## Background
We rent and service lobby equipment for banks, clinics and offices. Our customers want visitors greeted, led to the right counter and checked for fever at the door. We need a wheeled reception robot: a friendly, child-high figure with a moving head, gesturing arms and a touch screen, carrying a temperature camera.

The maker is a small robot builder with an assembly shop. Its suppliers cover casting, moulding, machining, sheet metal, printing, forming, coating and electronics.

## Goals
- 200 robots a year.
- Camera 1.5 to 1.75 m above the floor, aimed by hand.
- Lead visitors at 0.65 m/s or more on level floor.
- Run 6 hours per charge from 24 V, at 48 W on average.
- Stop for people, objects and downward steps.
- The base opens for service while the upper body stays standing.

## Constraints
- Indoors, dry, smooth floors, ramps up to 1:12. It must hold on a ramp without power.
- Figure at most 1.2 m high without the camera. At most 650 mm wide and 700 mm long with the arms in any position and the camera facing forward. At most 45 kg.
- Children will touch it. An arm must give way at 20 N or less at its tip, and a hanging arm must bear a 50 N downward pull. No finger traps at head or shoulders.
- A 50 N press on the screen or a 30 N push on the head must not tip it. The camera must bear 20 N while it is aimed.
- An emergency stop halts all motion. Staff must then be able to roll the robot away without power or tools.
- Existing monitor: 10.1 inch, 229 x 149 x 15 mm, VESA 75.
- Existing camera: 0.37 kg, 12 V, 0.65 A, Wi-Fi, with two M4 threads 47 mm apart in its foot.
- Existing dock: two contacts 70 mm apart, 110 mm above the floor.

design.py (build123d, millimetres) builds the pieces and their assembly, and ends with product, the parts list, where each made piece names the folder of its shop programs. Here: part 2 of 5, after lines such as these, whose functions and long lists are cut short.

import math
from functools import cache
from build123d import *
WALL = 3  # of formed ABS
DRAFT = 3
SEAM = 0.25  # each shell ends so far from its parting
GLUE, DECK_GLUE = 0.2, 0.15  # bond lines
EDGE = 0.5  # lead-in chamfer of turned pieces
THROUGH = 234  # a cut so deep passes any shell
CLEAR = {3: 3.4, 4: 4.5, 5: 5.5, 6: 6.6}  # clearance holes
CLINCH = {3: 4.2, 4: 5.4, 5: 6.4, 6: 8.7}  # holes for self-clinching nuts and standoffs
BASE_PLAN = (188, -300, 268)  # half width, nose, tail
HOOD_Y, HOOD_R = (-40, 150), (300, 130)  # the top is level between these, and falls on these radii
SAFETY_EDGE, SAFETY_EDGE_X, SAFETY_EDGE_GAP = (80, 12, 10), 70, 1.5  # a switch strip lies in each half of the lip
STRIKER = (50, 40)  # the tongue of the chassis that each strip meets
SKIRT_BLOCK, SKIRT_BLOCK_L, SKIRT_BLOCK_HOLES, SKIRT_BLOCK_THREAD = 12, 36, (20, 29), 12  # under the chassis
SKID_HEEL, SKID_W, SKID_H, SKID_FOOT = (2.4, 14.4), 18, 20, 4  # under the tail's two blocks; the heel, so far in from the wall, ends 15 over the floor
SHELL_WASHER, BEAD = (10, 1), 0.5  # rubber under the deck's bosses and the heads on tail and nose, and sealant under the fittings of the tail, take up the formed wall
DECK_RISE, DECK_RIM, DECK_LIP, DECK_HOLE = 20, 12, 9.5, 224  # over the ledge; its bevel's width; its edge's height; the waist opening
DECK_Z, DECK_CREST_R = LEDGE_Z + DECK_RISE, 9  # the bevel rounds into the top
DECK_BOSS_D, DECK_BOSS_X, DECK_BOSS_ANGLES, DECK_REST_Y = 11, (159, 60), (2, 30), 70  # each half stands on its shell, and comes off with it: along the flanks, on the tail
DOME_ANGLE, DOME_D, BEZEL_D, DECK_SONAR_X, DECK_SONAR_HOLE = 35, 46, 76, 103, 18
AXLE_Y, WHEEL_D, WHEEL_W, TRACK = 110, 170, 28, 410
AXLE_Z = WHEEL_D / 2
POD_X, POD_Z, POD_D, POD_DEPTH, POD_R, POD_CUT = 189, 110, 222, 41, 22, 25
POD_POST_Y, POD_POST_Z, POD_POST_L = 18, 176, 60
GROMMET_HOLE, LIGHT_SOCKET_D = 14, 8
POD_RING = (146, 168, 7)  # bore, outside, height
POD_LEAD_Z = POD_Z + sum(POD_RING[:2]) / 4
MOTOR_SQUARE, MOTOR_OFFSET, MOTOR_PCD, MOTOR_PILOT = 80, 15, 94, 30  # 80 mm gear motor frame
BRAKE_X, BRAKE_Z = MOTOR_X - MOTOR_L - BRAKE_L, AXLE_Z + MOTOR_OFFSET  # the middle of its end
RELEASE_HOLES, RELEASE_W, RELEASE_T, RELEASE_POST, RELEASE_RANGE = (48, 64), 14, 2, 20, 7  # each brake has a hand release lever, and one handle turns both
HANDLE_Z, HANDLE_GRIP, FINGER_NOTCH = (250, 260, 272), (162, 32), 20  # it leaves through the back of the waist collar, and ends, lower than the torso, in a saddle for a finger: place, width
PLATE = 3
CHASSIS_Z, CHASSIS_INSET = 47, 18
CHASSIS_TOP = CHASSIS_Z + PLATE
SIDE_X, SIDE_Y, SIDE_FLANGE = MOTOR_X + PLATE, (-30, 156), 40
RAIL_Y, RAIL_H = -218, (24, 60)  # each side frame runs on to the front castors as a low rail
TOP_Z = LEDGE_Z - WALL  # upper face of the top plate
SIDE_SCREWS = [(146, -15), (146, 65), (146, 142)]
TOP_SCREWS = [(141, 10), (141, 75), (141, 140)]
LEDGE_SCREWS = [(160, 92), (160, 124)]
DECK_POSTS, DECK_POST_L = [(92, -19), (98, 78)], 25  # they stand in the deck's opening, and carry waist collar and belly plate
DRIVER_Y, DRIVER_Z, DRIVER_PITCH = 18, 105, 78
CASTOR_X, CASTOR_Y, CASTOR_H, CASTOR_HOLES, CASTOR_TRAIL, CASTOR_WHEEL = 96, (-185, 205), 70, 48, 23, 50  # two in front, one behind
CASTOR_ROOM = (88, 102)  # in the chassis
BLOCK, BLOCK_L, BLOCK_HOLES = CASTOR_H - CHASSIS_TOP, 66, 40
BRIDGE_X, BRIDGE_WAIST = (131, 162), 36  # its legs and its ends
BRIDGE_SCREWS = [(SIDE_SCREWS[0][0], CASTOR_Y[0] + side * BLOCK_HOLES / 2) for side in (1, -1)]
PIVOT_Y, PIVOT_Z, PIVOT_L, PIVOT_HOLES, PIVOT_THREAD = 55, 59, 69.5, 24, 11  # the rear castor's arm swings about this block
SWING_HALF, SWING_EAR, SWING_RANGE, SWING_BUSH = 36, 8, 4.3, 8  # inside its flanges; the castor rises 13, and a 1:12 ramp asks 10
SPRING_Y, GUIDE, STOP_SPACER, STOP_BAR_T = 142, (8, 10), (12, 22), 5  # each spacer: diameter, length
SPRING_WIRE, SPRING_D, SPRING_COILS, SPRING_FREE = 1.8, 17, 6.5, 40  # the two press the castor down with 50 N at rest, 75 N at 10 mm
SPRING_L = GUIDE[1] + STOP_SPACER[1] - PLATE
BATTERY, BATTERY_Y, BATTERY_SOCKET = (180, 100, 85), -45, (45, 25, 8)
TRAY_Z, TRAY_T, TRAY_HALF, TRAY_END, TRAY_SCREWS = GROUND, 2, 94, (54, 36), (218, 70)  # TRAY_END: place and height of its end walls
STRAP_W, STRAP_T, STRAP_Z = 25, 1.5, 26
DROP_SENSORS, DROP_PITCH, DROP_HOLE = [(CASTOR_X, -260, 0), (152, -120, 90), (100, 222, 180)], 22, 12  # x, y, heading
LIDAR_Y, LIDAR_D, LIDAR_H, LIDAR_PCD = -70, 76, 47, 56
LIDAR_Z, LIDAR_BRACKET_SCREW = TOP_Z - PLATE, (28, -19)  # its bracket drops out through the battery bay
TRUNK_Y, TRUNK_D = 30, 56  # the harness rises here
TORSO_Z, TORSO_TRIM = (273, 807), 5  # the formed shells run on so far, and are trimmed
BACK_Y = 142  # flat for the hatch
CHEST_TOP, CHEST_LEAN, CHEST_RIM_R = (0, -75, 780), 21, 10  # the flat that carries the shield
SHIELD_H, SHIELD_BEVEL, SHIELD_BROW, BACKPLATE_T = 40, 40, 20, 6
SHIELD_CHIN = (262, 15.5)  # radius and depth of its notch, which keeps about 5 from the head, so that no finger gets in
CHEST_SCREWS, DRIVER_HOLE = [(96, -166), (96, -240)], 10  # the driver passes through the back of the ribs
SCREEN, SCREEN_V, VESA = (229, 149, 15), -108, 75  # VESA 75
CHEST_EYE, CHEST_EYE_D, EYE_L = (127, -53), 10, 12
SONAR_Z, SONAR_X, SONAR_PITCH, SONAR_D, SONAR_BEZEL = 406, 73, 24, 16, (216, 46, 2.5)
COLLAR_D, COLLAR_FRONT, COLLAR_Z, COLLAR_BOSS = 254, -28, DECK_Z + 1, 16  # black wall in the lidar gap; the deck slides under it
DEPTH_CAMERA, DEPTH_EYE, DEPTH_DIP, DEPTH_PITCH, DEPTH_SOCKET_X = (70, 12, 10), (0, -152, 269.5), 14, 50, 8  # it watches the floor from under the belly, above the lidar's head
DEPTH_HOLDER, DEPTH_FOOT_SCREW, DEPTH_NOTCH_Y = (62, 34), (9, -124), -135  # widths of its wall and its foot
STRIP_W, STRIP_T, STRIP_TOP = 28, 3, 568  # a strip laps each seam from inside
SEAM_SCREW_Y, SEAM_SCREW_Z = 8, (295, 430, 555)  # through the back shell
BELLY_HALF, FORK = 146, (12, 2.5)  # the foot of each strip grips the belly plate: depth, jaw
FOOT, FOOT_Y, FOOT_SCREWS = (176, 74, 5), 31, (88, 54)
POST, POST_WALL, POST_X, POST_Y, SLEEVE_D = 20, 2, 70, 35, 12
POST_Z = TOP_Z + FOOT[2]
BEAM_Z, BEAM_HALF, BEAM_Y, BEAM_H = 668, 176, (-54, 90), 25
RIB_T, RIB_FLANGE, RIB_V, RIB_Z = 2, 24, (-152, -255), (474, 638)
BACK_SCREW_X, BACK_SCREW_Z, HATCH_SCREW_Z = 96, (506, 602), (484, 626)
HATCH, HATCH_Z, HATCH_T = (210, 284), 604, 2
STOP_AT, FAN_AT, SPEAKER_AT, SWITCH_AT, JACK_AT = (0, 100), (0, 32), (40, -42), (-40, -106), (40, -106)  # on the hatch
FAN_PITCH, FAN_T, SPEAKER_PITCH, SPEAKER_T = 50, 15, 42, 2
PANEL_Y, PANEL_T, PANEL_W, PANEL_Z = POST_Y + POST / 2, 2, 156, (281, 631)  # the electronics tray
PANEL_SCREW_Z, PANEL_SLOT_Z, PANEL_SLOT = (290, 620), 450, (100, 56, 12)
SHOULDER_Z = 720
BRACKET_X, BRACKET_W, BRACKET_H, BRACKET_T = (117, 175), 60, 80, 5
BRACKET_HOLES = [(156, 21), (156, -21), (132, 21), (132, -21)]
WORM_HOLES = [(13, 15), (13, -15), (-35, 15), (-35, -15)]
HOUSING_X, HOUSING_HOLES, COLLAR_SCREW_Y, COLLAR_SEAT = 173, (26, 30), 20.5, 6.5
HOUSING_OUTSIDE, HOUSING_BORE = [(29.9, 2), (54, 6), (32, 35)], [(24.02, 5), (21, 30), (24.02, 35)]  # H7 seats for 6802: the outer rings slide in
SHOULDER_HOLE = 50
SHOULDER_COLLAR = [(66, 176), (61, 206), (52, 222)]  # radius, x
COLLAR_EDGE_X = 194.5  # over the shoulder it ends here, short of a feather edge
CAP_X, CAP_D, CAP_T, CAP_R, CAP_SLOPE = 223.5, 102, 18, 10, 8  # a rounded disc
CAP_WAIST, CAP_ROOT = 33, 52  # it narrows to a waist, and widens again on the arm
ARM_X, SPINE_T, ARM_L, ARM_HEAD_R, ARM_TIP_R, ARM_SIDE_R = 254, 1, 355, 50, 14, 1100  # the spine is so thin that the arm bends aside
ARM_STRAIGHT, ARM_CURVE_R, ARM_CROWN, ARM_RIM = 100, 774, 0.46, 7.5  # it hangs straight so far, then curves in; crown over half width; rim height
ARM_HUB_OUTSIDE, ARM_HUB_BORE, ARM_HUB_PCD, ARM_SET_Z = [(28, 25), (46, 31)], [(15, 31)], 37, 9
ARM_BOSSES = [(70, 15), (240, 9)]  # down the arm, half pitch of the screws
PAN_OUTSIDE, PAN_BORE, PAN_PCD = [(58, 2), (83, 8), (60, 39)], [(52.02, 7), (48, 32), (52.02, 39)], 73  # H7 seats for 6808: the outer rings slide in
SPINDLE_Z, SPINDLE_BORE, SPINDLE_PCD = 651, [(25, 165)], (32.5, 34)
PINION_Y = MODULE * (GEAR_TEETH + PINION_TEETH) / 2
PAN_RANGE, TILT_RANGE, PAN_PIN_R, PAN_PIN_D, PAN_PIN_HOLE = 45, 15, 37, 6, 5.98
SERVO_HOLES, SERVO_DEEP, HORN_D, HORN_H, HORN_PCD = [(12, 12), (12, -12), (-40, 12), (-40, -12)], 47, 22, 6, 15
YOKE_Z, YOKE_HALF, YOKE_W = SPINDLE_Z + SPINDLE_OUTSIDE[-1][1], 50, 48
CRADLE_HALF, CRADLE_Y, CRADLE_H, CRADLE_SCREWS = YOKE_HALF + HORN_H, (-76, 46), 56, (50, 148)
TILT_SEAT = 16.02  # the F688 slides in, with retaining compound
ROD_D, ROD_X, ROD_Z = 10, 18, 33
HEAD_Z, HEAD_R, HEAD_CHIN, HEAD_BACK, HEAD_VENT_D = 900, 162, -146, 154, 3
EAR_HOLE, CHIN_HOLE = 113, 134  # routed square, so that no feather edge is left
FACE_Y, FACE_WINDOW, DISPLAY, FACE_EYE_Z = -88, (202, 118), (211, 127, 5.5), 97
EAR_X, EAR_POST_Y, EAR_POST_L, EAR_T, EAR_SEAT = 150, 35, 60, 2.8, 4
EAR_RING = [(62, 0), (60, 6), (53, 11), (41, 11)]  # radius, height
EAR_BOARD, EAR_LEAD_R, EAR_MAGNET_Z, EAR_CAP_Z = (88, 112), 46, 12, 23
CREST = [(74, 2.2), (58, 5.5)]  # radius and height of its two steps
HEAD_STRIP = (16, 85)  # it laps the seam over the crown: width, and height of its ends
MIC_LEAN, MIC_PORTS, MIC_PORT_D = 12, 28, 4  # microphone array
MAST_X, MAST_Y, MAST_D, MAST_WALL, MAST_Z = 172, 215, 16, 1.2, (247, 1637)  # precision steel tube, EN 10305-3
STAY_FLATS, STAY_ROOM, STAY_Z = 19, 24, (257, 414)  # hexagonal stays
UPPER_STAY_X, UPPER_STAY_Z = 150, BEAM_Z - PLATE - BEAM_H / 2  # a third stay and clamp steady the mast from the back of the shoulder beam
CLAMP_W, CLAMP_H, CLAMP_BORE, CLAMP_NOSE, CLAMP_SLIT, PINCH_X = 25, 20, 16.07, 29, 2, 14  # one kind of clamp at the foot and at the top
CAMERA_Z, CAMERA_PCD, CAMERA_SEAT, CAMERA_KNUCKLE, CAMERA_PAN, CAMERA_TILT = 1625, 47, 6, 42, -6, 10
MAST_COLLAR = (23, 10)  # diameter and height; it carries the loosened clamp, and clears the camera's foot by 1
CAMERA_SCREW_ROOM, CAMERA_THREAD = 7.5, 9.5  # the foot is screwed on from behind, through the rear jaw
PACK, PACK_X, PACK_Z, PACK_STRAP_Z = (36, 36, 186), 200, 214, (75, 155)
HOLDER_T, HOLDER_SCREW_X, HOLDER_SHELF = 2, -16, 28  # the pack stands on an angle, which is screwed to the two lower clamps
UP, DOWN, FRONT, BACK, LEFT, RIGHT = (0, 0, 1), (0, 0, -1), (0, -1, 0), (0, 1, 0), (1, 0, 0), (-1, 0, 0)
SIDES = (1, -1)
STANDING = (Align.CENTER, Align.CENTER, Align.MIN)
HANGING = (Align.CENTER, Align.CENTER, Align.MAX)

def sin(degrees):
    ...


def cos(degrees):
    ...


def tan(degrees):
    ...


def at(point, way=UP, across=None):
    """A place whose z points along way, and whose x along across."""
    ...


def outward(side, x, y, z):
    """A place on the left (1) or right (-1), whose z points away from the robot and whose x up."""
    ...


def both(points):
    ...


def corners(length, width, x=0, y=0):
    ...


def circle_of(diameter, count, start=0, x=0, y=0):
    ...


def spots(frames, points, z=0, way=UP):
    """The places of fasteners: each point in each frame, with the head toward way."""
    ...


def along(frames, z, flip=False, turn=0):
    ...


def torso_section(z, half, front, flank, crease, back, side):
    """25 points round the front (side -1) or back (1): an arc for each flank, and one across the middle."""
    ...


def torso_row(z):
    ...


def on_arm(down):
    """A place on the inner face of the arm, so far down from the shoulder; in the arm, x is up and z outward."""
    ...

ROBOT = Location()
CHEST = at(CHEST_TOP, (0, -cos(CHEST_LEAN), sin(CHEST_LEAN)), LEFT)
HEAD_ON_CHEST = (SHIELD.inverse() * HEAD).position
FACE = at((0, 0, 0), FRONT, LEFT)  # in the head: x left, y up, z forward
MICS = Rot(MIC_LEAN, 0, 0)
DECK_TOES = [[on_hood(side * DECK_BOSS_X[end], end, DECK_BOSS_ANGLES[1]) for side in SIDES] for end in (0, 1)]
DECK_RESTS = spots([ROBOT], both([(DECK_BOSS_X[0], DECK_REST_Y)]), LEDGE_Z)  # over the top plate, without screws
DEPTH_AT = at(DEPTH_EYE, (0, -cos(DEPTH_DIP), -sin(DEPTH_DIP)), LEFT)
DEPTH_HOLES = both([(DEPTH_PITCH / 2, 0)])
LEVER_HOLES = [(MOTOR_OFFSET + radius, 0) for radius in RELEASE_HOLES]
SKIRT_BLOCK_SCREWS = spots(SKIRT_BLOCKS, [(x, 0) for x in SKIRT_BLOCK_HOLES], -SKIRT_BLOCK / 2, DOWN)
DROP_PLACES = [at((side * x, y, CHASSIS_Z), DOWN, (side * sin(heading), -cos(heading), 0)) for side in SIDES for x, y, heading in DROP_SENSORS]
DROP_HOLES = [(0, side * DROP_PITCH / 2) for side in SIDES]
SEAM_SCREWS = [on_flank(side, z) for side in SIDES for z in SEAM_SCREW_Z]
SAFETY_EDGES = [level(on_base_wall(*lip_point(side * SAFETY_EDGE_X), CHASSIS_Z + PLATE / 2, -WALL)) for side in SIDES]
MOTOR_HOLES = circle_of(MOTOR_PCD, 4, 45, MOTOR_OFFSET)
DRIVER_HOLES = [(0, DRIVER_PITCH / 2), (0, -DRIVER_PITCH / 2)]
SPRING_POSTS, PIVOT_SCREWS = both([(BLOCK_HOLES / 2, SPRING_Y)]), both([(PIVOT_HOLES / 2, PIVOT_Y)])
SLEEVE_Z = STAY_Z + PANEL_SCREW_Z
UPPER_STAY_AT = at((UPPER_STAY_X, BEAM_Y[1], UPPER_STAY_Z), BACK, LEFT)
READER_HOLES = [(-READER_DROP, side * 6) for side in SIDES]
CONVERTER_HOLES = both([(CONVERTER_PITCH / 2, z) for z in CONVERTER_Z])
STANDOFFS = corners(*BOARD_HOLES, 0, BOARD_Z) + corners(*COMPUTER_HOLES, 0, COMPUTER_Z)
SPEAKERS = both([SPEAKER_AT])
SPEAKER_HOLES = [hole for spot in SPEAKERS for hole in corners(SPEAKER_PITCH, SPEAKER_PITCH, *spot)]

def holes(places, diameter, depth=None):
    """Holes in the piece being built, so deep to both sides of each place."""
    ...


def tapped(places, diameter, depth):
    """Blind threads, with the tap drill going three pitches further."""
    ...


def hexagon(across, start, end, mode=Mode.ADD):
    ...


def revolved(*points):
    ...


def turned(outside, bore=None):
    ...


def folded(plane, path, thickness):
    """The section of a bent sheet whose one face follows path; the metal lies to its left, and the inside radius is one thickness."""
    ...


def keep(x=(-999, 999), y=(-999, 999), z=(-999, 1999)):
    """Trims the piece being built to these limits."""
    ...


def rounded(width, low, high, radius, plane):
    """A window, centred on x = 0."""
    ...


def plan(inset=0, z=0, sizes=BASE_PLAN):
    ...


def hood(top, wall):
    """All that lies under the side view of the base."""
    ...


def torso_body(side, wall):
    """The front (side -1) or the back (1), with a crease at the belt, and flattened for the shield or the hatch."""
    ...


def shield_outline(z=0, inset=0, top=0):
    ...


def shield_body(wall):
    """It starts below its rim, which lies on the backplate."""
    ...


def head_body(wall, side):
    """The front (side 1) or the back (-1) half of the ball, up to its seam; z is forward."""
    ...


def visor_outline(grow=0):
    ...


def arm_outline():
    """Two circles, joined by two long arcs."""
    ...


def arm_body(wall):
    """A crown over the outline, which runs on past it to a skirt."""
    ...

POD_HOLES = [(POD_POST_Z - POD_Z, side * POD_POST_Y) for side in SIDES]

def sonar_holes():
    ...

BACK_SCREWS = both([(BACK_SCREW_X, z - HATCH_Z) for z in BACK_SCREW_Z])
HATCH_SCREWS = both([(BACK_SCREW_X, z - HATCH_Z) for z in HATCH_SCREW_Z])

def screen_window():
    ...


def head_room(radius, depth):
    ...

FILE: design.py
def make_chest_shield():
    with BuildPart() as shield:
        add(shield_body(0))
        keep(z=(BACKPLATE_T + GLUE / 2, 999))
        add(shield_body(WALL), mode=Mode.SUBTRACT)
        for opening in (screen_window(), head_room(*SHIELD_CHIN)):
            extrude(opening, amount=2 * SHIELD_H, mode=Mode.SUBTRACT)
        holes([(*CHEST_EYE, SHIELD_H)], CHEST_EYE_D + 0.1, 6)
    return shield.part


HEAD_OPENINGS = [(at((side * EAR_X, 0, 0), (side, 0, 0), BACK), EAR_HOLE) for side in SIDES] + [(at((0, HEAD_CHIN, 0), FRONT, LEFT), CHIN_HOLE)]


def head_shell(side):
    with BuildPart() as shell:
        add(head_body(0, side))
        add(head_body(WALL, side), mode=Mode.SUBTRACT)
        keep(x=(-EAR_X, EAR_X), y=(HEAD_CHIN, 999), z=(SEAM, 999) if side > 0 else (-999, -SEAM))
        for place, diameter in HEAD_OPENINGS:
            holes([place], diameter, 10)
    return shell.part


MIC_HOLES = spots([MICS], circle_of(MIC_PORTS, 4, 45), HEAD_R)
HEAD_VENTS = [(x, y) for y, count in ((0, 7), (-10, 7), (-20, 5), (-30, 3)) for x in range(-5 * (count - 1), 5 * count, 10)]


def make_head_front():
    with BuildPart() as shell:
        add(head_shell(1))
        extrude(visor_outline(0.5), amount=2 * HEAD_R, dir=UP, mode=Mode.SUBTRACT)
        holes([FACE.inverse() * place for place in MIC_HOLES], MIC_PORT_D, 8)
    return shell.part


def make_head_back():
    with BuildPart() as shell:
        add(head_shell(-1))
        holes(both([(ROD_X, ROD_Z)]), CLEAR[4])
        holes(HEAD_VENTS, HEAD_VENT_D)
    return shell.part


def make_visor():
    with BuildPart() as visor:
        extrude(visor_outline(), amount=2 * HEAD_R, dir=UP)
        add(head_body(0, 1), mode=Mode.INTERSECT)
        add(head_body(WALL, 1), mode=Mode.SUBTRACT)
    return visor.part


def make_arm_shell():
    with BuildPart() as shell:
        extrude(arm_outline(), amount=70, both=True)
        add(arm_body(0), mode=Mode.INTERSECT)
        add(arm_body(WALL), mode=Mode.SUBTRACT)
    return shell.part


# ---------------------------------------------------------------- printed covers


def make_wheel_light_ring():
    bore, outside, height = POD_RING
    with BuildPart() as ring:
        for wall, mode in ((0, Mode.ADD), (1.5, Mode.SUBTRACT)):
            with BuildSketch(Plane.XZ) as section:
                with Locations(((bore + outside) / 4, 0)):
                    RectangleRounded((outside - bore) / 2 - 2 * wall, 2 * (height - wall), 4 - wall)
                split(bisect_by=Plane.ZX)
            revolve(axis=Axis.Z, mode=mode)
    return ring.part


def make_waist_collar():
    height = TORSO_Z[0] - COLLAR_Z
    with BuildPart() as collar:
        with BuildSketch():
            with Locations(Rot(0, 0, -90)):
                Circle(COLLAR_D / 2)
            split(bisect_by=Plane((0, COLLAR_FRONT, 0), z_dir=BACK))
            offset(amount=-WALL, kind=Kind.INTERSECTION, mode=Mode.SUBTRACT)
            with Locations(*both(DECK_POSTS)):
                Circle(COLLAR_BOSS / 2)
        extrude(amount=height)
        holes(both(DECK_POSTS), CLEAR[4])
        holes(both(DECK_POSTS), 8.6, TOP_Z + DECK_POST_L - COLLAR_Z)  # seats on the standoffs
        with Locations((POST_X - 6, COLLAR_D / 2 - 20, 2.5)):  # notch for the lower stay
            Box(STAY_ROOM + 12, 40, height, align=STANDING, mode=Mode.SUBTRACT)
        with Locations((0, COLLAR_D / 2)):  # slot for the release handle
            Box(PLATE + 2, 4 * WALL, HANDLE_Z[1] + 2 - COLLAR_Z, align=STANDING, mode=Mode.SUBTRACT)
    return collar.part


def deck_boss(place):
    """Bonded under the deck."""
    pad = SHELL_WASHER[1]
    with BuildPart() as boss:
        with Locations((0, 0, pad)):
            Cylinder(DECK_BOSS_D / 2, DECK_RISE, align=STANDING)
        add(place.inverse() * hood(DECK_Z, WALL + DECK_GLUE), mode=Mode.INTERSECT)
        holes([(0, 0, pad)], 2.3, 10.5)
    return boss.part


def make_deck_boss():
    return deck_boss(DECK_RESTS[0])


def make_nose_boss():
    return deck_boss(DECK_TOES[0][0])


def make_tail_boss():
    return deck_boss(DECK_TOES[1][0])


def make_depth_camera_holder():
    """A wall that dips the camera, on a foot that lies on the belly plate.."""
    (wall, foot), (_, height, depth), seat = DEPTH_HOLDER, DEPTH_CAMERA, TORSO_Z[0] + PLATE
    back = Plane(DEPTH_AT).offset(-depth)
    with BuildPart() as holder:
        extrude(rounded(foot, DEPTH_EYE[1], DEPTH_FOOT_SCREW[1] + 8, 4, Plane.XY.offset(seat)), amount=WALL)
        split(bisect_by=back, keep=Keep.BOTTOM)
        extrude(rounded(wall, -height / 2, height / 2 + 2, 2, back), amount=-WALL)
        holes(spots([DEPTH_AT], DEPTH_HOLES, -depth), CLEAR[3], 4)
        holes(spots([ROBOT], both([DEPTH_FOOT_SCREW]), seat), CLEAR[3], 4)
    return holder.part


def make_skid():
    """It hangs under a skirt block, on the same two screws, with its heel toward the wall."""
    near, far = SKID_HEEL
    with BuildPart() as skid:
        with BuildSketch(Plane.XZ) as side:
            Polygon((near, -SKID_H), (far, -SKID_H), (far, -SKID_FOOT), (SKIRT_BLOCK_L, -SKID_FOOT), (SKIRT_BLOCK_L, 0), (near, 0), align=None)
            fillet(side.vertices().group_by(Axis.Y)[0], 2)
        extrude(amount=SKID_W / 2, both=True)
        holes([(x, 0) for x in SKIRT_BLOCK_HOLES], CLEAR[4])
    return skid.part


def make_deck_bezel():
    with BuildPart() as bezel:
        add(revolved((6, -4), (BEZEL_D / 2, -4), (BEZEL_D / 2, 1.5), (DOME_D / 2 + 4, 5), (DOME_D / 2 + 0.1, 5), (DOME_D / 2 + 0.1, 2), (6, 2)))
        with Locations((0, 0, -HOOD_R[0])):
            Cylinder(HOOD_R[0] + DECK_GLUE, 2 * BEZEL_D, rotation=(0, 90, 0), mode=Mode.SUBTRACT)
    return bezel.part


def make_sonar_bezel():
    length, height, thickness = SONAR_BEZEL
    with BuildPart() as bezel:
        with BuildSketch(Plane.XZ.offset(100)):
            with Locations((0, SONAR_Z)):
                SlotOverall(length, height)
        extrude(amount=150)
        add(torso_body(-1, -thickness), mode=Mode.INTERSECT)
        add(torso_body(-1, -GLUE), mode=Mode.SUBTRACT)
        holes(sonar_holes(), SONAR_D + 0.3, 10)
    return bezel.part


def make_left_seam_strip():
    """Bonded into the front shell."""
    depth, jaw = FORK
    foot, screws = TORSO_Z[0] - jaw, along(SEAM_SCREWS[:len(SEAM_SCREW_Z)], -WALL)
    with BuildPart() as strip:
        add(torso_body(1, WALL + GLUE / 2))
        keep(x=(BELLY_HALF - depth, 999), y=(-1, STRIP_W / 2), z=(foot, STRIP_TOP))
        with BuildPart(mode=Mode.SUBTRACT):
            add(torso_body(1, WALL + STRIP_T))
            keep(z=(TORSO_Z[0] + PLATE + 2 * jaw, 999))
            with Locations(*screws):
                Cylinder(4.5, 9, align=HANGING, mode=Mode.SUBTRACT)
        with BuildSketch(Plane.YZ) as groove:
            with Locations((0, TORSO_Z[0] + PLATE / 2)):
                Rectangle(STRIP_W, PLATE + 0.3)
                with Locations((STRIP_W / 2 - 1.5, 0)):
                    Trapezoid(PLATE + 2.3, 3, 72, rotation=90)
        extrude(amount=BELLY_HALF + 0.3, dir=LEFT, mode=Mode.SUBTRACT)
        mirror(about=Plane.XZ)
        holes(screws, 4, 7.5)  # for heat-set inserts M3
    return strip.part


def make_right_seam_strip():
    with BuildPart() as strip:
        add(make_left_seam_strip())
        mirror(about=Plane.YZ, mode=Mode.REPLACE)
    return strip.part


FROM_SHOULDER = outward(1, 0, 0, SHOULDER_Z).inverse()


def collar_body(wall):
    (foot_r, foot), (side_r, side), (face_r, face) = SHOULDER_COLLAR
    with BuildPart() as body:
        with BuildSketch(Plane.XZ):
            with BuildLine():
                flank = Line((foot_r - wall, foot), (side_r - wall, side))
                TangentArc(flank @ 1, (face_r - wall / 2, face - wall), tangent=flank % 1)
                Polyline((face_r - wall / 2, face - wall), (0, face - wall), (0, foot), flank @ 0)
            make_face()
        revolve(axis=Axis.Z)
    return body.part


def way_of_back(play):
    """The room that the back shell sweeps as it comes off, seen from the left shoulder."""
    return FROM_SHOULDER * Pos(0, -0.05, 0) * Solid.extrude(torso_body(1, -play).faces().sort_by(Axis.Y)[0], (0, BACK_Y, 0))


def make_left_collar():
    face, barrel, flange = SHOULDER_COLLAR[-1][1], HOUSING_OUTSIDE[-1], HOUSING_X + HOUSING_OUTSIDE[1][1]
    screws = [(0, s * COLLAR_SCREW_Y) for s in SIDES]
    with BuildPart() as collar:
        add(collar_body(0))
        add([collar_body(2), FROM_SHOULDER * Pos(0, 0.05, 0) * torso_body(-1, -1), way_of_back(1)], mode=Mode.SUBTRACT)
        keep(z=(COLLAR_EDGE_X, 999))
        with Locations((0, 0, face)):  # a sleeve on the bearing housing, and two pillars down to its flange
            Cylinder(barrel[0] / 2 + 2.5, face - flange - 12, align=HANGING)
            with Locations(*screws):
                Cylinder(3.5, face - flange, align=HANGING)
                Cylinder(4.2, 10, align=HANGING)
                CounterBoreHole(CLEAR[3] / 2, 3, COLLAR_SEAT)
        holes([(0, 0, face)], barrel[0] + 0.4)
    return collar.part


def make_right_collar():
    with BuildPart() as collar:
        add(make_left_collar())
        mirror(about=Plane.XZ, mode=Mode.REPLACE)
    return collar.part


def make_left_heel():
    """The back of the collar stays on the back shell, which so comes off with the arms in place."""
    with BuildPart() as heel:
        add(collar_body(0))
        keep(y=(-999, -SHOULDER_HOLE / 2))
        add(way_of_back(GLUE), mode=Mode.INTERSECT)
        add(FROM_SHOULDER * torso_body(1, -GLUE), mode=Mode.SUBTRACT)
        Hole(SHOULDER_COLLAR[-1][0])
    return heel.part


def make_right_heel():
    with BuildPart() as heel:
        add(make_left_heel())
        mirror(about=Plane.XZ, mode=Mode.REPLACE)
    return heel.part


def make_shoulder_cap():
    """Its root lies on the arm's spine, at z = 0, and covers the flange of the hub."""
    (neck, step), (flange, length) = ARM_HUB_OUTSIDE
    wall, foot, seat, top = 2, CAP_X - ARM_X, step - length - 0.2, -GLUE / 2
    rim, waist, root, crown = CAP_D / 2, CAP_WAIST / 2, CAP_ROOT / 2, foot + CAP_T
    brow = crown - (rim - waist) * tan(CAP_SLOPE)
    outside = [(0, foot, 0), (rim, foot, 3), (rim, brow, CAP_R), (waist, crown, 2), (waist, seat - 2.5, 2), (root, seat - 1, 2.5), (root, top, 0), (0, top, 0)]
    hollow = [(waist, foot, 0), (rim - 2 * wall - 1, foot, 0), (rim - 2 * wall - 1, brow - wall, CAP_R - 2 * wall), (waist, crown - wall, 0)]
    with BuildPart() as cap:
        for points, mode in ((outside, Mode.ADD), (hollow, Mode.SUBTRACT)):
            with BuildSketch(Plane.XZ) as section:
                Polygon(*[(r, z) for r, z, _ in points], align=None)
                for r, z, radius in points:
                    if radius:
                        fillet(section.vertices().sort_by_distance((r, z))[0], radius)
            revolve(axis=Axis.Z, mode=mode)
        CounterBoreHole(neck / 2 + 0.2, flange / 2 + 0.2, length - step + 0.5)
        holes([at((-rim, 0, ARM_SET_Z - length), RIGHT)], 7, rim)  # for the key
    return cap.part


def arm_boss(down, pitch):
    with BuildPart() as boss:
        with BuildSketch(Plane.XY.offset(SPINE_T)):
            SlotCenterToCenter(2 * pitch, 12, rotation=90)
        extrude(amount=ARM_HEAD_R)
        add(on_arm(down).inverse() * arm_body(WALL + GLUE), mode=Mode.INTERSECT)
        holes([(0, side * pitch, SPINE_T) for side in SIDES], 2.3, 13.5)
    return boss.part


def make_upper_arm_boss():
    return arm_boss(*ARM_BOSSES[0])


def make_lower_arm_boss():
    return arm_boss(*ARM_BOSSES[1])


def make_face_tray():
    """Black mask behind the visor: its rim carries visor and front shell, its back the display."""
    back, mouth = -FACE_Y, visor_outline(-4)
    with BuildPart() as tray:
        extrude(visor_outline(6), amount=HEAD_R, dir=UP)
        add(head_body(WALL + GLUE, 1), mode=Mode.INTERSECT)
        keep(z=(back - 7, 999))
        extrude(visor_outline(0), amount=back, dir=UP, mode=Mode.SUBTRACT)
        extrude(Pos(0, 0, back + WALL) * mouth, amount=HEAD_R, dir=UP, mode=Mode.SUBTRACT)
        fillet(tray.faces().filter_by(GeomType.SPHERE).edges().filter_by(lambda edge: mouth.distance_to(((edge @ 0.5).X, (edge @ 0.5).Y)) < 0.01), 0.6)
        with BuildSketch(Plane.XY.offset(back)):
            Rectangle(DISPLAY[0] + 4, DISPLAY[1] + 4)
            Rectangle(DISPLAY[0] + 0.6, DISPLAY[1] + 0.6, mode=Mode.SUBTRACT)
        extrude(amount=-4)
        with Locations(*[(x, y, back) for x, y in corners(*CRADLE_SCREWS)]):
            Cylinder(5.5, back + CRADLE_Y[0], align=HANGING)
        holes([(x, y, -CRADLE_Y[0]) for x, y in corners(*CRADLE_SCREWS)], 4.1, 8)  # for bonded inserts M3
        extrude(rounded(FACE_WINDOW[0], -FACE_WINDOW[1] / 2, FACE_WINDOW[1] / 2, 3, Plane.XY), amount=back + WALL, mode=Mode.SUBTRACT)
        holes([(0, FACE_EYE_Z, back)], CHEST_EYE_D + 0.2, 5)
    return tray.part


def make_head_seam_strip():
    """Bonded into the front shell."""
    width, ends = HEAD_STRIP
    with BuildPart() as strip:
        for wall, mode in ((WALL + GLUE, Mode.ADD), (WALL + GLUE + STRIP_T, Mode.SUBTRACT)):
            Sphere(HEAD_R - wall, rotation=(0, 0, -90), mode=mode)
        with BuildSketch():
            reach = math.sqrt(HEAD_R ** 2 - ends ** 2)
            Polygon((0, 0), (reach, ends), (reach, HEAD_R), (-reach, HEAD_R), (-reach, ends), align=None)
        extrude(amount=width / 2, both=True, mode=Mode.INTERSECT)
    return strip.part


def crest_half(side):
    """The crest is parted on the seam of the head, so that each half comes off with its shell."""
    def on_ball(r, height):
        return r, math.sqrt((HEAD_R + height) ** 2 - r * r)

    (foot_r, foot_h), (top_r, top_h) = CREST
    with BuildPart() as crest:
        with BuildSketch(Plane.XZ):
            with BuildLine():
                RadiusArc(on_ball(0, top_h), on_ball(top_r - 6, top_h), HEAD_R + top_h)
                RadiusArc(on_ball(top_r - 6, top_h), on_ball(top_r, foot_h), 8)
                RadiusArc(on_ball(top_r, foot_h), on_ball(foot_r - 2, foot_h), HEAD_R + foot_h)
                RadiusArc(on_ball(foot_r - 2, foot_h), on_ball(foot_r, GLUE / 2), 3)
                RadiusArc(on_ball(foot_r, GLUE / 2), on_ball(0, GLUE / 2), -HEAD_R - GLUE / 2)
                Line(on_ball(0, GLUE / 2), on_ball(0, top_h))
            make_face()
        revolve(axis=Axis.Z)
        keep(y=(SEAM, 999) if side > 0 else (-999, -SEAM))
    return crest.part


def make_crest():
    with BuildPart() as crest:
        add(crest_half(-1))
        holes(MIC_HOLES, MIC_PORT_D - 1, 10)
    return crest.part


def make_rear_crest():
    return crest_half(1)


def make_ear_base():
    opening = EAR_HOLE / 2 - 1
    reach = EAR_X - CRADLE_HALF - EAR_POST_L
    with BuildPart() as base:
        add(revolved((0, GLUE), (opening - 2, GLUE), (opening - 2, -5), (opening - 1, -5), (opening, -4), (opening, GLUE), (EAR_RING[0][0] - 1, GLUE), (EAR_RING[0][0] - 1, EAR_T), (0, EAR_T)))
        with Locations(*[(0, side * EAR_POST_Y, EAR_T) for side in SIDES]):
            Cylinder(5.5, reach + EAR_T, align=HANGING)
            CounterBoreHole(CLEAR[4] / 2, 4, reach + EAR_T - EAR_SEAT)
        with Locations((0, 0, EAR_MAGNET_Z)):
            Cylinder(6, EAR_MAGNET_Z - EAR_T, align=HANGING)
            Hole(3.05, 3)
        holes([(-EAR_LEAD_R, 0)], LIGHT_SOCKET_D + 0.1)
    return base.part


def make_ear_ring():
    (foot, _), (side, side_h), (top, top_h), (bore, _) = EAR_RING
    wall = 1.5
    with BuildPart() as ring:
        with BuildSketch(Plane.XZ):
            with BuildLine():
                ThreePointArc(*EAR_RING[:3])
                Polyline((top, top_h), (bore, top_h), (bore, 0), (bore + wall, 0), (bore + wall, top_h - wall), (top - 0.5, top_h - wall))
                ThreePointArc((top - 0.5, top_h - wall), (side - wall, side_h - 1), (foot - 2.5, 0))
                Line((foot - 2.5, 0), (foot, 0))
            make_face()
        revolve(axis=Axis.Z)
    return ring.part


def make_ear_cap():
    radius, rim = EAR_RING[-1][0] - 0.3, EAR_T + EAR_RING[-1][1]
    with BuildPart() as cap:
        for wall, mode in ((0, Mode.ADD), (2, Mode.SUBTRACT)):
            with BuildSketch(Plane.XZ):
                with BuildLine():
                    TangentArc((0, EAR_CAP_Z - wall), (radius - wall, rim + 2 - wall / 2), tangent=(1, 0))
                    Polyline((radius - wall, rim + 2 - wall / 2), (radius - wall, rim - 5), (0, rim - 5), (0, EAR_CAP_Z - wall))
                make_face()
            revolve(axis=Axis.Z, mode=mode)
        with Locations((0, 0, EAR_MAGNET_Z)):
            Cylinder(6, EAR_CAP_Z - EAR_MAGNET_Z - 1, align=STANDING)
            Hole(3.05, 3)
    return cap.part




def make_chassis():
    with BuildPart() as chassis:
        with BuildSketch():
            add(plan(CHASSIS_INSET))
            with Locations(*[Pos(0, 0, -edge.position.Z) * edge * Pos(SAFETY_EDGE[1] + SAFETY_EDGE_GAP + STRIKER[1] / 2, 0) for edge in SAFETY_EDGES]):
                RectangleRounded(*STRIKER, 6, rotation=90)
            with Locations(*both([(CASTOR_X, CASTOR_Y[0])])):
                Circle(CASTOR_ROOM[0] / 2, mode=Mode.SUBTRACT)
            with Locations((0, CASTOR_Y[1] + CASTOR_ROOM[1] / 2)):
                SlotCenterToCenter(CASTOR_ROOM[1], CASTOR_ROOM[1], rotation=90, mode=Mode.SUBTRACT)
            with Locations((0, BATTERY_Y)):
                RectangleRounded(BATTERY[0] + 8, BATTERY[1] + 16, 6, mode=Mode.SUBTRACT)
            with Locations(*both([(82, 76)])):
                RectangleRounded(70, 76, 20, mode=Mode.SUBTRACT)
            with Locations((0, 96)):
                RectangleRounded(60, 44, 15, mode=Mode.SUBTRACT)
            with Locations((0, -178)):
                RectangleRounded(70, 100, 20, mode=Mode.SUBTRACT)
        extrude(amount=PLATE)
        holes(both(SIDE_SCREWS + BRIDGE_SCREWS) + SPRING_POSTS + PIVOT_SCREWS, CLEAR[5])
        holes(corners(*TRAY_SCREWS, 0, BATTERY_Y), CLINCH[5])
        holes([(place.position.X, place.position.Y) for place in SKIRT_BLOCK_SCREWS], 4)
        holes([(place.position.X, place.position.Y) for place in spots(DROP_PLACES, DROP_HOLES)], 3)
        holes(both([sensor[:2] for sensor in DROP_SENSORS]), DROP_HOLE)
    return chassis.part


def make_left_side_frame():
    low, high, inner = CHASSIS_TOP, TOP_Z - PLATE, SIDE_X - SIDE_FLANGE
    axle = outward(1, SIDE_X, AXLE_Y, AXLE_Z)
    with BuildPart() as frame:
        extrude(folded(Plane.XZ.offset(-SIDE_Y[1]), [(inner, low), (SIDE_X, low), (SIDE_X, high), (inner, high)], PLATE), amount=SIDE_Y[1] - RAIL_Y, dir=FRONT)
        with BuildSketch(Plane.YZ) as scrap:
            Polygon((SIDE_Y[0], TOP_Z), (RAIL_Y, TOP_Z), (RAIL_Y, low + RAIL_H[0]), (SIDE_Y[0], low + RAIL_H[1]), align=None)
            fillet(scrap.vertices().sort_by_distance((SIDE_Y[0], low + RAIL_H[1]))[0], 10)
            with Locations((DRIVER_Y + 4, POD_POST_Z - 4)):
                RectangleRounded(72, 44, 12)
        extrude(amount=SIDE_X, dir=LEFT, mode=Mode.SUBTRACT)
        holes([axle], MOTOR_PILOT + 0.3, 4)
        holes(spots([axle], MOTOR_HOLES), CLEAR[5], 4)
        holes(spots([outward(1, SIDE_X, DRIVER_Y, DRIVER_Z)], DRIVER_HOLES), CLINCH[4], 4)
        holes(spots([outward(1, SIDE_X, AXLE_Y, POD_Z)], POD_HOLES), CLINCH[4], 4)
        holes([outward(1, SIDE_X, AXLE_Y, POD_LEAD_Z)], GROMMET_HOLE, 4)
        holes(spots([axle], LEVER_HOLES), DRIVER_HOLE, 4)
        holes([(x, y, low) for x, y in SIDE_SCREWS] + [(x, y, high) for x, y in TOP_SCREWS], CLINCH[5], 4)
        holes([(x, y, high) for x, y in LEDGE_SCREWS], CLINCH[4], 4)
        holes([(x, y, low) for x, y in BRIDGE_SCREWS], CLEAR[5], 4)
        tips = [place.position for place in SKIRT_BLOCK_SCREWS if place.position.X > inner and place.position.Y > RAIL_Y]
        holes([(tip.X, tip.Y, low) for tip in tips], CLEAR[4], 4)
        with BuildSketch(Plane.XY.offset(low)):
            with Locations(DROP_SENSORS[1][:2]):
                SlotCenterToCenter(DROP_PITCH, DROP_HOLE, rotation=90)
        extrude(amount=PLATE, mode=Mode.SUBTRACT)
    return frame.part


def make_right_side_frame():
    with BuildPart() as frame:
        add(make_left_side_frame())
        mirror(about=Plane.YZ, mode=Mode.REPLACE)
    return frame.part


LIDAR_HOLES = circle_of(LIDAR_PCD, 3, -90, 0, LIDAR_Y)
FOOT_HOLES = corners(*FOOT_SCREWS, 0, FOOT_Y)

def make_top_plate():
    with BuildPart() as plate:
        with BuildSketch():
            add(rounded(2 * SIDE_X - 4, SIDE_Y[0], HOOD_Y[1], 5, Plane.XY))
            with Locations((0, 114)):
                RectangleRounded(170, 40, 15, mode=Mode.SUBTRACT)
        extrude(amount=PLATE)
        holes([(0, TRUNK_Y)], TRUNK_D)
        holes(both(TOP_SCREWS), CLEAR[5])
        holes(both(LEDGE_SCREWS), CLEAR[4])
        holes(both([*DECK_POSTS, LIDAR_BRACKET_SCREW]), CLINCH[4])
        holes(FOOT_HOLES, CLINCH[6])
    return plate.part


def make_lidar_bracket():
    with BuildPart() as bracket:
        extrude(rounded(LIDAR_D, LIDAR_Y - LIDAR_D / 2, LIDAR_BRACKET_SCREW[1] + 10, 10, Plane.XY), amount=PLATE)
        holes([(0, LIDAR_Y)], 20)
        holes(LIDAR_HOLES, CLEAR[3])
        holes(both([LIDAR_BRACKET_SCREW]), CLEAR[4])
    return bracket.part


def make_battery_tray():
    """A pan whose end walls take the strap, so that nothing hangs below it."""
    top, wing, (end, height), relief = CHASSIS_Z - TRAY_T - TRAY_Z, TRAY_SCREWS[0] / 2 + 9, TRAY_END, 3 * TRAY_T
    path = [(-wing, top), (-TRAY_HALF, top), (-TRAY_HALF, 0), (TRAY_HALF, 0), (TRAY_HALF, top), (wing, top)]
    with BuildPart() as tray:
        extrude(folded(Plane.XZ, path, TRAY_T), amount=end - relief, both=True)
        extrude(folded(Plane.YZ, [(-end, height), (-end, 0), (end, 0), (end, height)], TRAY_T), amount=TRAY_HALF - relief, both=True)
        extrude(rounded(STRAP_W + 4, STRAP_Z - 4, STRAP_Z, 1.5, Plane.XZ), amount=end, both=True, mode=Mode.SUBTRACT)
        holes(corners(*TRAY_SCREWS), CLEAR[5])
    return tray.part


def make_castor_bridge():
    """It stands on the rails of the side frames; the castors bear on z = 0."""
    (leg, end), foot = BRIDGE_X, CHASSIS_TOP + PLATE - CASTOR_H
    with BuildPart() as bridge:
        extrude(folded(Plane.XZ, [(-end, foot), (-leg, foot), (-leg, 0), (leg, 0), (leg, foot), (end, foot)], PLATE), amount=BLOCK_L / 2, both=True)
        with BuildSketch():
            RectangleRounded(2 * CASTOR_X - BLOCK_L - 10, BRIDGE_WAIST, 12)
        extrude(amount=PLATE, mode=Mode.SUBTRACT)
        holes(both(corners(CASTOR_HOLES, CASTOR_HOLES, CASTOR_X)), CLINCH[6])
        holes(both([(x, y - CASTOR_Y[0]) for x, y in BRIDGE_SCREWS]), CLINCH[5])
    return bridge.part


def make_castor_arm():
    """A channel with two ears; the rear castor bears on z = 0, at the origin."""
    y, z = PIVOT_Y - CASTOR_Y[1], PIVOT_Z - CASTOR_H
    path = [(-SWING_HALF, z - SWING_EAR), (-SWING_HALF, 0), (SWING_HALF, 0), (SWING_HALF, z - SWING_EAR)]
    with BuildPart() as arm:
        extrude(folded(Plane.XZ.offset(-BLOCK_L / 2), path, PLATE), amount=BLOCK_L / 2 - y - BLOCK, dir=FRONT)
        for side in SIDES:
            with BuildSketch(Plane.YZ.offset(side * (SWING_HALF + PLATE / 2))):
                with Locations((y + BLOCK / 2, z)):
                    SlotCenterToCenter(BLOCK, 2 * SWING_EAR)
            extrude(amount=PLATE / 2, both=True)
        with BuildSketch():
            with Locations(*[(x, post - CASTOR_Y[1] + 1) for x, post in SPRING_POSTS]):
                SlotCenterToCenter(3, GUIDE[0] + 0.6, rotation=90)
        extrude(amount=PLATE, mode=Mode.SUBTRACT)
        holes([outward(side, SWING_HALF, y, z) for side in SIDES], SWING_BUSH, 4)
        holes(corners(CASTOR_HOLES, CASTOR_HOLES), CLINCH[6])
    return arm.part


def make_stop_bar():
    """It joins the two spring posts, and is the seat of the springs."""
    with BuildPart() as bar:
        with BuildSketch():
            RectangleRounded(BLOCK_HOLES + BLOCK, BLOCK, 5)
        extrude(amount=STOP_BAR_T)
        holes(both([(BLOCK_HOLES / 2, 0)]), CLEAR[5])
    return bar.part


def make_release_handle():
    """Its x is the robot's y, and its y is up."""
    front, back, foot = AXLE_Y - RELEASE_W / 2, AXLE_Y + RELEASE_W / 2, BRAKE_Z + RELEASE_HOLES[0] - RELEASE_W / 2
    (low, high, top), (grip, width) = HANDLE_Z, HANDLE_GRIP
    near, far = grip - width / 2, grip + width / 2
    with BuildPart() as handle:
        with BuildSketch() as outline:
            Polygon((front, foot), (back, foot), (back, low), (far, low), (far, top), (near, top), (near, high), (front, high), align=None)
            with Locations((grip, top)):
                SlotCenterToCenter(2 * (top - low) - width, FINGER_NOTCH, rotation=90, mode=Mode.SUBTRACT)
            fillet(outline.vertices().filter_by(lambda v: v.Y < high + 1), 4)
            fillet(outline.vertices().group_by(Axis.Y)[-1], 2.5)
        extrude(amount=PLATE)
        holes([(AXLE_Y, BRAKE_Z + radius) for radius in RELEASE_HOLES], CLEAR[4])
    return handle.part


PACK_HOLDER_SCREWS = [at((MAST_X + HOLDER_SCREW_X - PACK_X, PACK[1] / 2, z - PACK_Z), FRONT) for z in STAY_Z]


def make_pack_holder():
    """The middle of the pack's foot is the origin; an ear reaches to each clamp."""
    half, back, top = PACK[0] / 2, PACK[1] / 2 + HOLDER_T, STAY_Z[1] + CLAMP_H / 2 - PACK_Z
    wall = Plane.XZ.offset(-back)
    with BuildPart() as holder:
        extrude(folded(Plane.YZ, [(back - HOLDER_SHELF, -HOLDER_T), (back, -HOLDER_T), (back, top)], HOLDER_T), amount=half, both=True)
        with BuildSketch(wall):
            for screw in PACK_HOLDER_SCREWS:
                with Locations((screw.position.X / 2, screw.position.Z)):
                    SlotCenterToCenter(-screw.position.X, CLAMP_H)
        extrude(amount=HOLDER_T)
        fillet([*holder.edges().filter_by(Axis.Z).group_by(Axis.Y)[0], holder.edges().filter_by(Axis.Y).sort_by_distance((half, back, top))[0]], 4)
        holes(PACK_HOLDER_SCREWS, CLEAR[4], 4)
    return holder.part


def make_foot_plate():
    with BuildPart() as plate:
        with BuildSketch():
            with Locations((0, FOOT_Y)):
                RectangleRounded(*FOOT[:2], 8)
        extrude(amount=FOOT[2])
        holes([(0, TRUNK_Y)], TRUNK_D)
        holes(FOOT_HOLES + both([(POST_X, POST_Y)]), CLEAR[6])  # those under the posts are vents
    return plate.part


PAN_HOLES = [(PAN_PCD / 2 * cos(angle), PAN_PCD / 2 * sin(angle)) for angle in (75, 180, 285)]  # clear of the stop pin's slot


def make_shoulder_beam():
    """Its top lies on z = 0."""
    front, back = BEAM_Y
    with BuildPart() as beam:
        extrude(folded(Plane.YZ, [(back, -BEAM_H), (back, 0), (front, 0), (front, -BEAM_H)], PLATE), amount=BEAM_HALF, both=True)
        with BuildSketch():
            SlotArc(Edge.make_circle(PAN_PIN_R, start_angle=-PAN_RANGE - 3, end_angle=PAN_RANGE + 3), PAN_PIN_D + 1)
            with Locations(*both([(128, 56)])):
                RectangleRounded(64, 30, 12)
        extrude(amount=-PLATE, mode=Mode.SUBTRACT)
        holes([(0, 0)], PAN_OUTSIDE[0][0] + 0.3)
        holes(PAN_HOLES, CLINCH[4])
        holes([(0, PINION_Y)], HORN_D + 2)
        holes([(x, PINION_Y + y) for x, y in SERVO_HOLES], CLEAR[3])
        holes(both([(BRACKET_X[0] - 16.5, 0)]), 36)  # the shoulder motors hang through
        holes(both(BRACKET_HOLES), CLINCH[5])
        holes([Pos(0, 0, -BEAM_Z) * UPPER_STAY_AT], CLINCH[6], 4)
    return beam.part


def make_left_rib():
    x, bend = POST_X + POST / 2, 2 * RIB_T
    front = [(CHEST * Pos(x, v, -WALL - bend)).position for v in RIB_V]
    back = [Vector(x, BACK_Y - WALL - bend, z) for z in RIB_Z]
    with BuildPart() as rib:
        with BuildSketch(Plane.YZ.offset(x)) as web:
            Polygon(*[(p.Y, p.Z) for p in front + back], align=None)
            offset(amount=-22, kind=Kind.INTERSECTION, mode=Mode.SUBTRACT)
            with Locations((POST_Y, sum(RIB_Z) / 2 + 10)):  # the strip that is welded to the post
                Rectangle(POST + 20, RIB_Z[1] - RIB_Z[0] - 44)
            fillet(web.face().inner_wires().vertices(), 10)
        extrude(amount=RIB_T, dir=LEFT)
        for start, end in (front, back):
            with BuildSketch(Plane(start, x_dir=LEFT, z_dir=end - start)):
                with Locations((bend, 0)):
                    Circle(bend)
                    Circle(RIB_T, mode=Mode.SUBTRACT)
                    Rectangle(bend, bend, align=(Align.MAX, Align.MIN), mode=Mode.INTERSECT)
                    with Locations((0, RIB_T)):
                        Rectangle(RIB_FLANGE - bend, RIB_T, align=(Align.MIN, Align.MIN))
            extrude(amount=(end - start).length)
        holes(spots([CHEST], CHEST_SCREWS, -WALL), CLEAR[4], 4)
        holes([at((BACK_SCREW_X, BACK_Y - WALL, z), BACK) for z in BACK_SCREW_Z + HATCH_SCREW_Z], CLINCH[4], 4)
        screw, flange = (CHEST * Pos(*CHEST_SCREWS[0])).position, BACK_Y - WALL - RIB_T / 2
        holes([at((screw.X, flange, screw.Z - (flange - screw.Y) * tan(CHEST_LEAN)), BACK)], DRIVER_HOLE, 4)
    return rib.part


def make_right_rib():
    with BuildPart() as rib:
        add(make_left_rib())
        mirror(about=Plane.YZ, mode=Mode.REPLACE)
    return rib.part


PANEL_SCREWS = both([(POST_X, z) for z in PANEL_SCREW_Z])


def make_electronics_tray():
    with BuildPart() as tray:
        with BuildSketch():
            add(rounded(PANEL_W, *PANEL_Z, 4, Plane.XY))
            with Locations((0, PANEL_SLOT_Z)):
                RectangleRounded(*PANEL_SLOT, mode=Mode.SUBTRACT)
            with Locations((-POST_X - 10, STAY_Z[1])):
                SlotCenterToCenter(20, STAY_ROOM, mode=Mode.SUBTRACT)
        extrude(amount=PANEL_T)
        holes(PANEL_SCREWS, CLEAR[6])
        holes(STANDOFFS + CONVERTER_HOLES, CLINCH[3])
    return tray.part


def make_belly_plate():
    with BuildPart() as plate:
        with BuildSketch():
            with BuildLine():
                for side in SIDES:
                    points = [(p.X, p.Y) for p in torso_section(*torso_row(TORSO_Z[0]), side)]
                    for k, step in ((0, 3), (6, 6), (18, 3)):
                        ThreePointArc(points[k], points[k + step], points[k + 2 * step])
            make_face()
            offset(amount=-WALL - 0.7, kind=Kind.INTERSECTION)
            Rectangle(2 * BELLY_HALF, 2 * THROUGH, mode=Mode.INTERSECT)
            with Locations((0, FOOT_Y + 8)):
                RectangleRounded(FOOT[0] + 4, FOOT[1] + 22, 24, mode=Mode.SUBTRACT)
            with Locations((0, FOOT_Y)):
                RectangleRounded(FOOT[0] + 4, FOOT[1] + 6, 8, mode=Mode.SUBTRACT)
            add(rounded(DEPTH_CAMERA[0] + 2, BASE_PLAN[1], DEPTH_NOTCH_Y, 2, Plane.XY), mode=Mode.SUBTRACT)
        extrude(amount=PLATE)
        holes(both([DEPTH_FOOT_SCREW]), CLEAR[3])
        holes(both(DECK_POSTS), CLEAR[4])
    return plate.part


BACKPLATE_LEAD = (0, -190)


def make_backplate():
    with BuildPart() as plate:
        with BuildSketch() as outline:
            add(shield_outline())
            fillet(outline.vertices().group_by(Axis.Y)[-1].filter_by(lambda v: abs(v.X) > 1), 8)
            add(head_room(HEAD_R, HEAD_R - HEAD_ON_CHEST.Y), mode=Mode.SUBTRACT)
            with Locations(*both([(98, -88)])):
                RectangleRounded(80, 100, 15, mode=Mode.SUBTRACT)
            with Locations((0, -262)):
                SlotOverall(120, 60, mode=Mode.SUBTRACT)
        extrude(amount=BACKPLATE_T)
        holes([BACKPLATE_LEAD], 40)
        holes(corners(VESA, VESA, 0, SCREEN_V), CLEAR[4])
        holes(both(CHEST_SCREWS), 5)  # for heat-set inserts M4
    return plate.part


def make_hatch():
    with BuildPart() as hatch:
        with BuildSketch():
            RectangleRounded(*HATCH, 36)
            for (x, y), lengths in [(FAN_AT, (24, 42, 50, 54, 50, 42, 24)), *((spot, (24, 38, 44, 38, 24)) for spot in SPEAKERS)]:
                for k, length in enumerate(lengths):
                    with Locations((x, y + 7 * (k - len(lengths) // 2))):
                        SlotOverall(length, 4, mode=Mode.SUBTRACT)
        extrude(amount=HATCH_T)
        holes(HATCH_SCREWS + corners(FAN_PITCH, FAN_PITCH, *FAN_AT), CLEAR[4])
        holes(BACK_SCREWS, 9)
        holes(SPEAKER_HOLES, CLEAR[3])
        for spot, diameter in ((STOP_AT, 22.3), (SWITCH_AT, 23), (JACK_AT, 8.2)):
            holes([spot], diameter)
    return hatch.part


def shoulder_angle(path, thickness, screws):
    """Its foot lies on z = 0."""
    with BuildPart() as angle:
        extrude(folded(Plane.XZ, path, thickness), amount=BRACKET_W / 2, both=True)
        fillet(angle.edges().filter_by(Axis.X).group_by(Axis.Z)[-1], 16)
        holes(screws, CLEAR[5])
    return angle.part


def make_motor_angle():
    """It stands on the foot of the bearing angle."""
    inner = BRACKET_X[0]
    motor = outward(1, inner, 0, SHOULDER_Z - BEAM_Z - BRACKET_T)
    with BuildPart() as angle:
        add(shoulder_angle([(inner, BRACKET_H - BRACKET_T), (inner, 0), (sum(BRACKET_X) / 2, 0)], PLATE, BRACKET_HOLES[2:]))
        holes([motor], 14, 4)
        holes(spots([motor], WORM_HOLES), CLEAR[4], 4)
    return angle.part


def make_bearing_angle():
    inner, outer = BRACKET_X
    housing = outward(1, outer, 0, SHOULDER_Z - BEAM_Z)
    with BuildPart() as angle:
        add(shoulder_angle([(inner + 1, 0), (outer, 0), (outer, BRACKET_H)], BRACKET_T, BRACKET_HOLES))
        holes([housing], HOUSING_OUTSIDE[0][0] + 0.1, 6)
        holes(spots([housing], corners(*HOUSING_HOLES)), 4, 6)
        holes(spots([housing], READER_HOLES), CLEAR[3], 6)
    return angle.part


SPINE_END = ARM_L - 12
ARM_SCREWS = [on_arm(down) * at((0, side * pitch, 0), DOWN) for down, pitch in ARM_BOSSES for side in SIDES]


def make_arm_spine():
    end = on_arm(SPINE_END)
    with BuildPart() as spine:
        with BuildSketch(Plane.XZ):
            with BuildLine():
                lines = []
                for lift in (0, SPINE_T):
                    tip = (end * Pos(0, 0, lift)).position
                    Line((ARM_HEAD_R + 1, lift), (-ARM_STRAIGHT, lift))
                    lines.append(TangentArc((-ARM_STRAIGHT, lift), (tip.X, tip.Z), tangent=(-1, 0)))
                Line(lines[0] @ 1, lines[1] @ 1)
                Line((ARM_HEAD_R + 1, 0), (ARM_HEAD_R + 1, SPINE_T))
            make_face()
        extrude(amount=2 * ARM_HEAD_R, both=True)
        extrude(arm_outline(), amount=70, both=True, mode=Mode.INTERSECT)
        holes(circle_of(ARM_HUB_PCD, 4, 45), CLEAR[4])
        holes(ARM_SCREWS, CLEAR[3], 5)
    return spine.part


def make_neck_yoke():
    """Its foot lies on z = 0."""
    axis = HEAD_Z - YOKE_Z
    with BuildPart() as yoke:
        extrude(folded(Plane.XZ, [(-YOKE_HALF, axis + YOKE_W), (-YOKE_HALF, 0), (YOKE_HALF, 0), (YOKE_HALF, axis + YOKE_W)], PLATE), amount=YOKE_W / 2, both=True)
        with BuildSketch(Plane.YZ):
            SlotCenterToCenter(2 * axis, YOKE_W, rotation=90)
        extrude(amount=YOKE_W * 2, both=True, mode=Mode.INTERSECT)
        holes([(0, 0)], SPINDLE_BORE[0][0] + 0.4)
        holes(circle_of(SPINDLE_PCD[1], 4, 45), CLEAR[4])
        holes([outward(1, YOKE_HALF, 0, axis)], HORN_D + 2, 4)
        holes(spots([outward(1, YOKE_HALF, 0, axis)], SERVO_HOLES), CLEAR[3], 4)
        holes([outward(-1, YOKE_HALF, 0, axis)], 6.1, 4)
    return yoke.part


def make_head_cradle():
    """About the middle of the head."""
    front, back = CRADLE_Y
    face = FACE * Pos(0, 0, -front)
    with BuildPart() as cradle:
        extrude(folded(Plane.XY, [(-CRADLE_HALF, back), (-CRADLE_HALF, front), (CRADLE_HALF, front), (CRADLE_HALF, back)], PLATE), amount=CRADLE_H / 2, both=True)
        with BuildSketch(Plane(face)):
            RectangleRounded(CRADLE_SCREWS[0] + 20, CRADLE_SCREWS[1] + 16, 8)
        extrude(amount=-PLATE)
        holes([face * Pos(0, -14)], 36, 4)  # for the display's plugs
        holes(spots([face], corners(*CRADLE_SCREWS)), CLEAR[3], 4)
        holes(spots([face], both([(ROD_X, ROD_Z)])), CLEAR[4], 4)
        holes(spots([outward(1, CRADLE_HALF, 0, 0)], circle_of(HORN_PCD, 4, 45)), CLEAR[3], 4)
        holes([outward(-1, CRADLE_HALF, 0, 0)], TILT_SEAT, 4)
        holes([outward(side, CRADLE_HALF, y, 0) for side in SIDES for y in (EAR_POST_Y, -EAR_POST_Y)], CLINCH[4], 4)
    return cradle.part


# ---------------------------------------------------------------- bar and tube


def make_castor_block():
    with BuildPart() as block:
        Box(BLOCK, BLOCK_L, BLOCK, align=STANDING)
        holes([(0, side * BLOCK_HOLES / 2) for side in SIDES], CLEAR[5])
    return block.part


PIVOT_ENDS = [outward(side, PIVOT_L / 2, 0, PIVOT_Z - CHASSIS_TOP) for side in SIDES]


def make_pivot_block():
    with BuildPart() as block:
        Box(PIVOT_L, BLOCK, BLOCK, align=STANDING)
        holes(both([(PIVOT_HOLES / 2, 0)]), CLEAR[5])
        tapped(PIVOT_ENDS, 5, PIVOT_THREAD)
    return block.part


SKIRT_BLOCK_FACE = at((0, 0, 0), (-cos(DRAFT), 0, sin(DRAFT)), BACK)


def make_skirt_block():
    """Its end is sawn to the draft of the shells."""
    with BuildPart() as block:
        with Locations((SKIRT_BLOCK_L, 0)):
            Box(SKIRT_BLOCK_L + 1, SKIRT_BLOCK, SKIRT_BLOCK, align=(Align.MAX, Align.CENTER, Align.CENTER))
        split(bisect_by=Plane(SKIRT_BLOCK_FACE), keep=Keep.BOTTOM)
        tapped([SKIRT_BLOCK_FACE], 4, SKIRT_BLOCK_THREAD)
        holes([(x, 0) for x in SKIRT_BLOCK_HOLES], CLEAR[4])
    return block.part


def make_castor_spring():
    with BuildPart() as spring:
        Cylinder(SPRING_D / 2, SPRING_L, align=STANDING)
        holes([(0, 0)], SPRING_D - 2 * SPRING_WIRE)
    return spring.part


POST_L = BEAM_Z - PLATE - POST_Z


def make_post():
    with BuildPart() as post:
        with BuildSketch():
            RectangleRounded(POST, POST, POST_WALL * 1.5)
            RectangleRounded(POST - 2 * POST_WALL, POST - 2 * POST_WALL, POST_WALL / 2, mode=Mode.SUBTRACT)
        extrude(amount=POST_L)
        holes([at((0, 0, z - POST_Z), BACK) for z in SLEEVE_Z], SLEEVE_D + 0.1)
    return post.part


def make_post_sleeve():
    """Welded through the post and ground flush, so that screws clamp on solid steel."""
    with BuildPart() as sleeve:
        Cylinder(SLEEVE_D / 2, POST, align=STANDING)
        holes([(0, 0)], 6)
    return sleeve.part


STAY = (STAY_FLATS, MAST_Y - CLAMP_W / 2 - PANEL_Y, 6, 18)
UPPER_STAY = (STAY_FLATS, MAST_Y - CLAMP_W / 2 - BEAM_Y[1], *STAY[2:])
HEAD_ROD = (ROD_D, HEAD_BACK - WALL - CRADLE_Y[0] - PLATE, 4, 12)


def hexagon_stay(across, length, thread, depth):
    with BuildPart() as stay:
        hexagon(across, 0, length)
        tapped([at((0, 0, 0), DOWN), at((0, 0, length))], thread, depth)
    return stay.part


def make_stay():
    return hexagon_stay(*STAY)


def make_upper_stay():
    return hexagon_stay(*UPPER_STAY)


def make_head_rod():
    diameter, length, thread, depth = HEAD_ROD
    with BuildPart() as rod:
        Cylinder(diameter / 2, length, align=STANDING)
        tapped([at((0, 0, 0), DOWN), at((0, 0, length))], thread, depth)
    return rod.part


def make_mast():
    with BuildPart() as mast:
        Cylinder(MAST_D / 2, MAST_Z[1] - MAST_Z[0], align=STANDING)
        holes([(0, 0)], MAST_D - 2 * MAST_WALL)
    return mast.part


def pinch_clamp(tail):
    """Flat bar 25 x 20, with the mast at the origin."""
    with BuildPart() as clamp:
        with Locations(((CLAMP_NOSE + tail) / 2, 0)):
            Box(CLAMP_NOSE - tail, CLAMP_W, CLAMP_H)
        with Locations((0, 0, CLAMP_H / 2)):
            CounterSinkHole(CLAMP_BORE / 2, MAST_D / 2 + EDGE, counter_sink_angle=90)
        with Locations((CLAMP_NOSE / 2, 0)):
            Box(CLAMP_NOSE, CLAMP_SLIT, CLAMP_H, mode=Mode.SUBTRACT)
        holes([at((PINCH_X, 0, 0), BACK)], 6)
        holes([at((PINCH_X, CLAMP_W / 2, 0), BACK)], CLEAR[6], CLAMP_W / 2)
    return clamp.part


CLAMP_FIXING, UPPER_FIXING = POST_X - MAST_X, UPPER_STAY_X - MAST_X
CLAMP_TAIL, UPPER_TAIL = (fixing - 12 for fixing in (CLAMP_FIXING, UPPER_FIXING))
CAMERA_HOLES = both([(CAMERA_PCD / 2, 0)])


def make_mast_clamp():
    with BuildPart() as clamp:
        add(pinch_clamp(CLAMP_TAIL))
        holes([at((CLAMP_FIXING, 0, 0), BACK)], CLEAR[6])
        holes([at((HOLDER_SCREW_X, 0, 0), BACK)], 4)
    return clamp.part


def make_upper_clamp():
    with BuildPart() as clamp:
        add(pinch_clamp(UPPER_TAIL))
        holes([at((UPPER_FIXING, 0, 0), BACK)], CLEAR[6])
    return clamp.part


def make_camera_clamp():
    with BuildPart() as clamp:
        add(pinch_clamp(-CLAMP_NOSE))
        with Locations(*[at((x, CLAMP_W / 2, z), BACK) for x, z in CAMERA_HOLES]):
            CounterBoreHole(CLEAR[4] / 2, CAMERA_SCREW_ROOM / 2, (CLAMP_W + CLAMP_SLIT) / 2)
    return clamp.part


# ---------------------------------------------------------------- turned pieces


def make_mast_collar():
    return turned([MAST_COLLAR], [(CLAMP_BORE, MAST_COLLAR[1])])
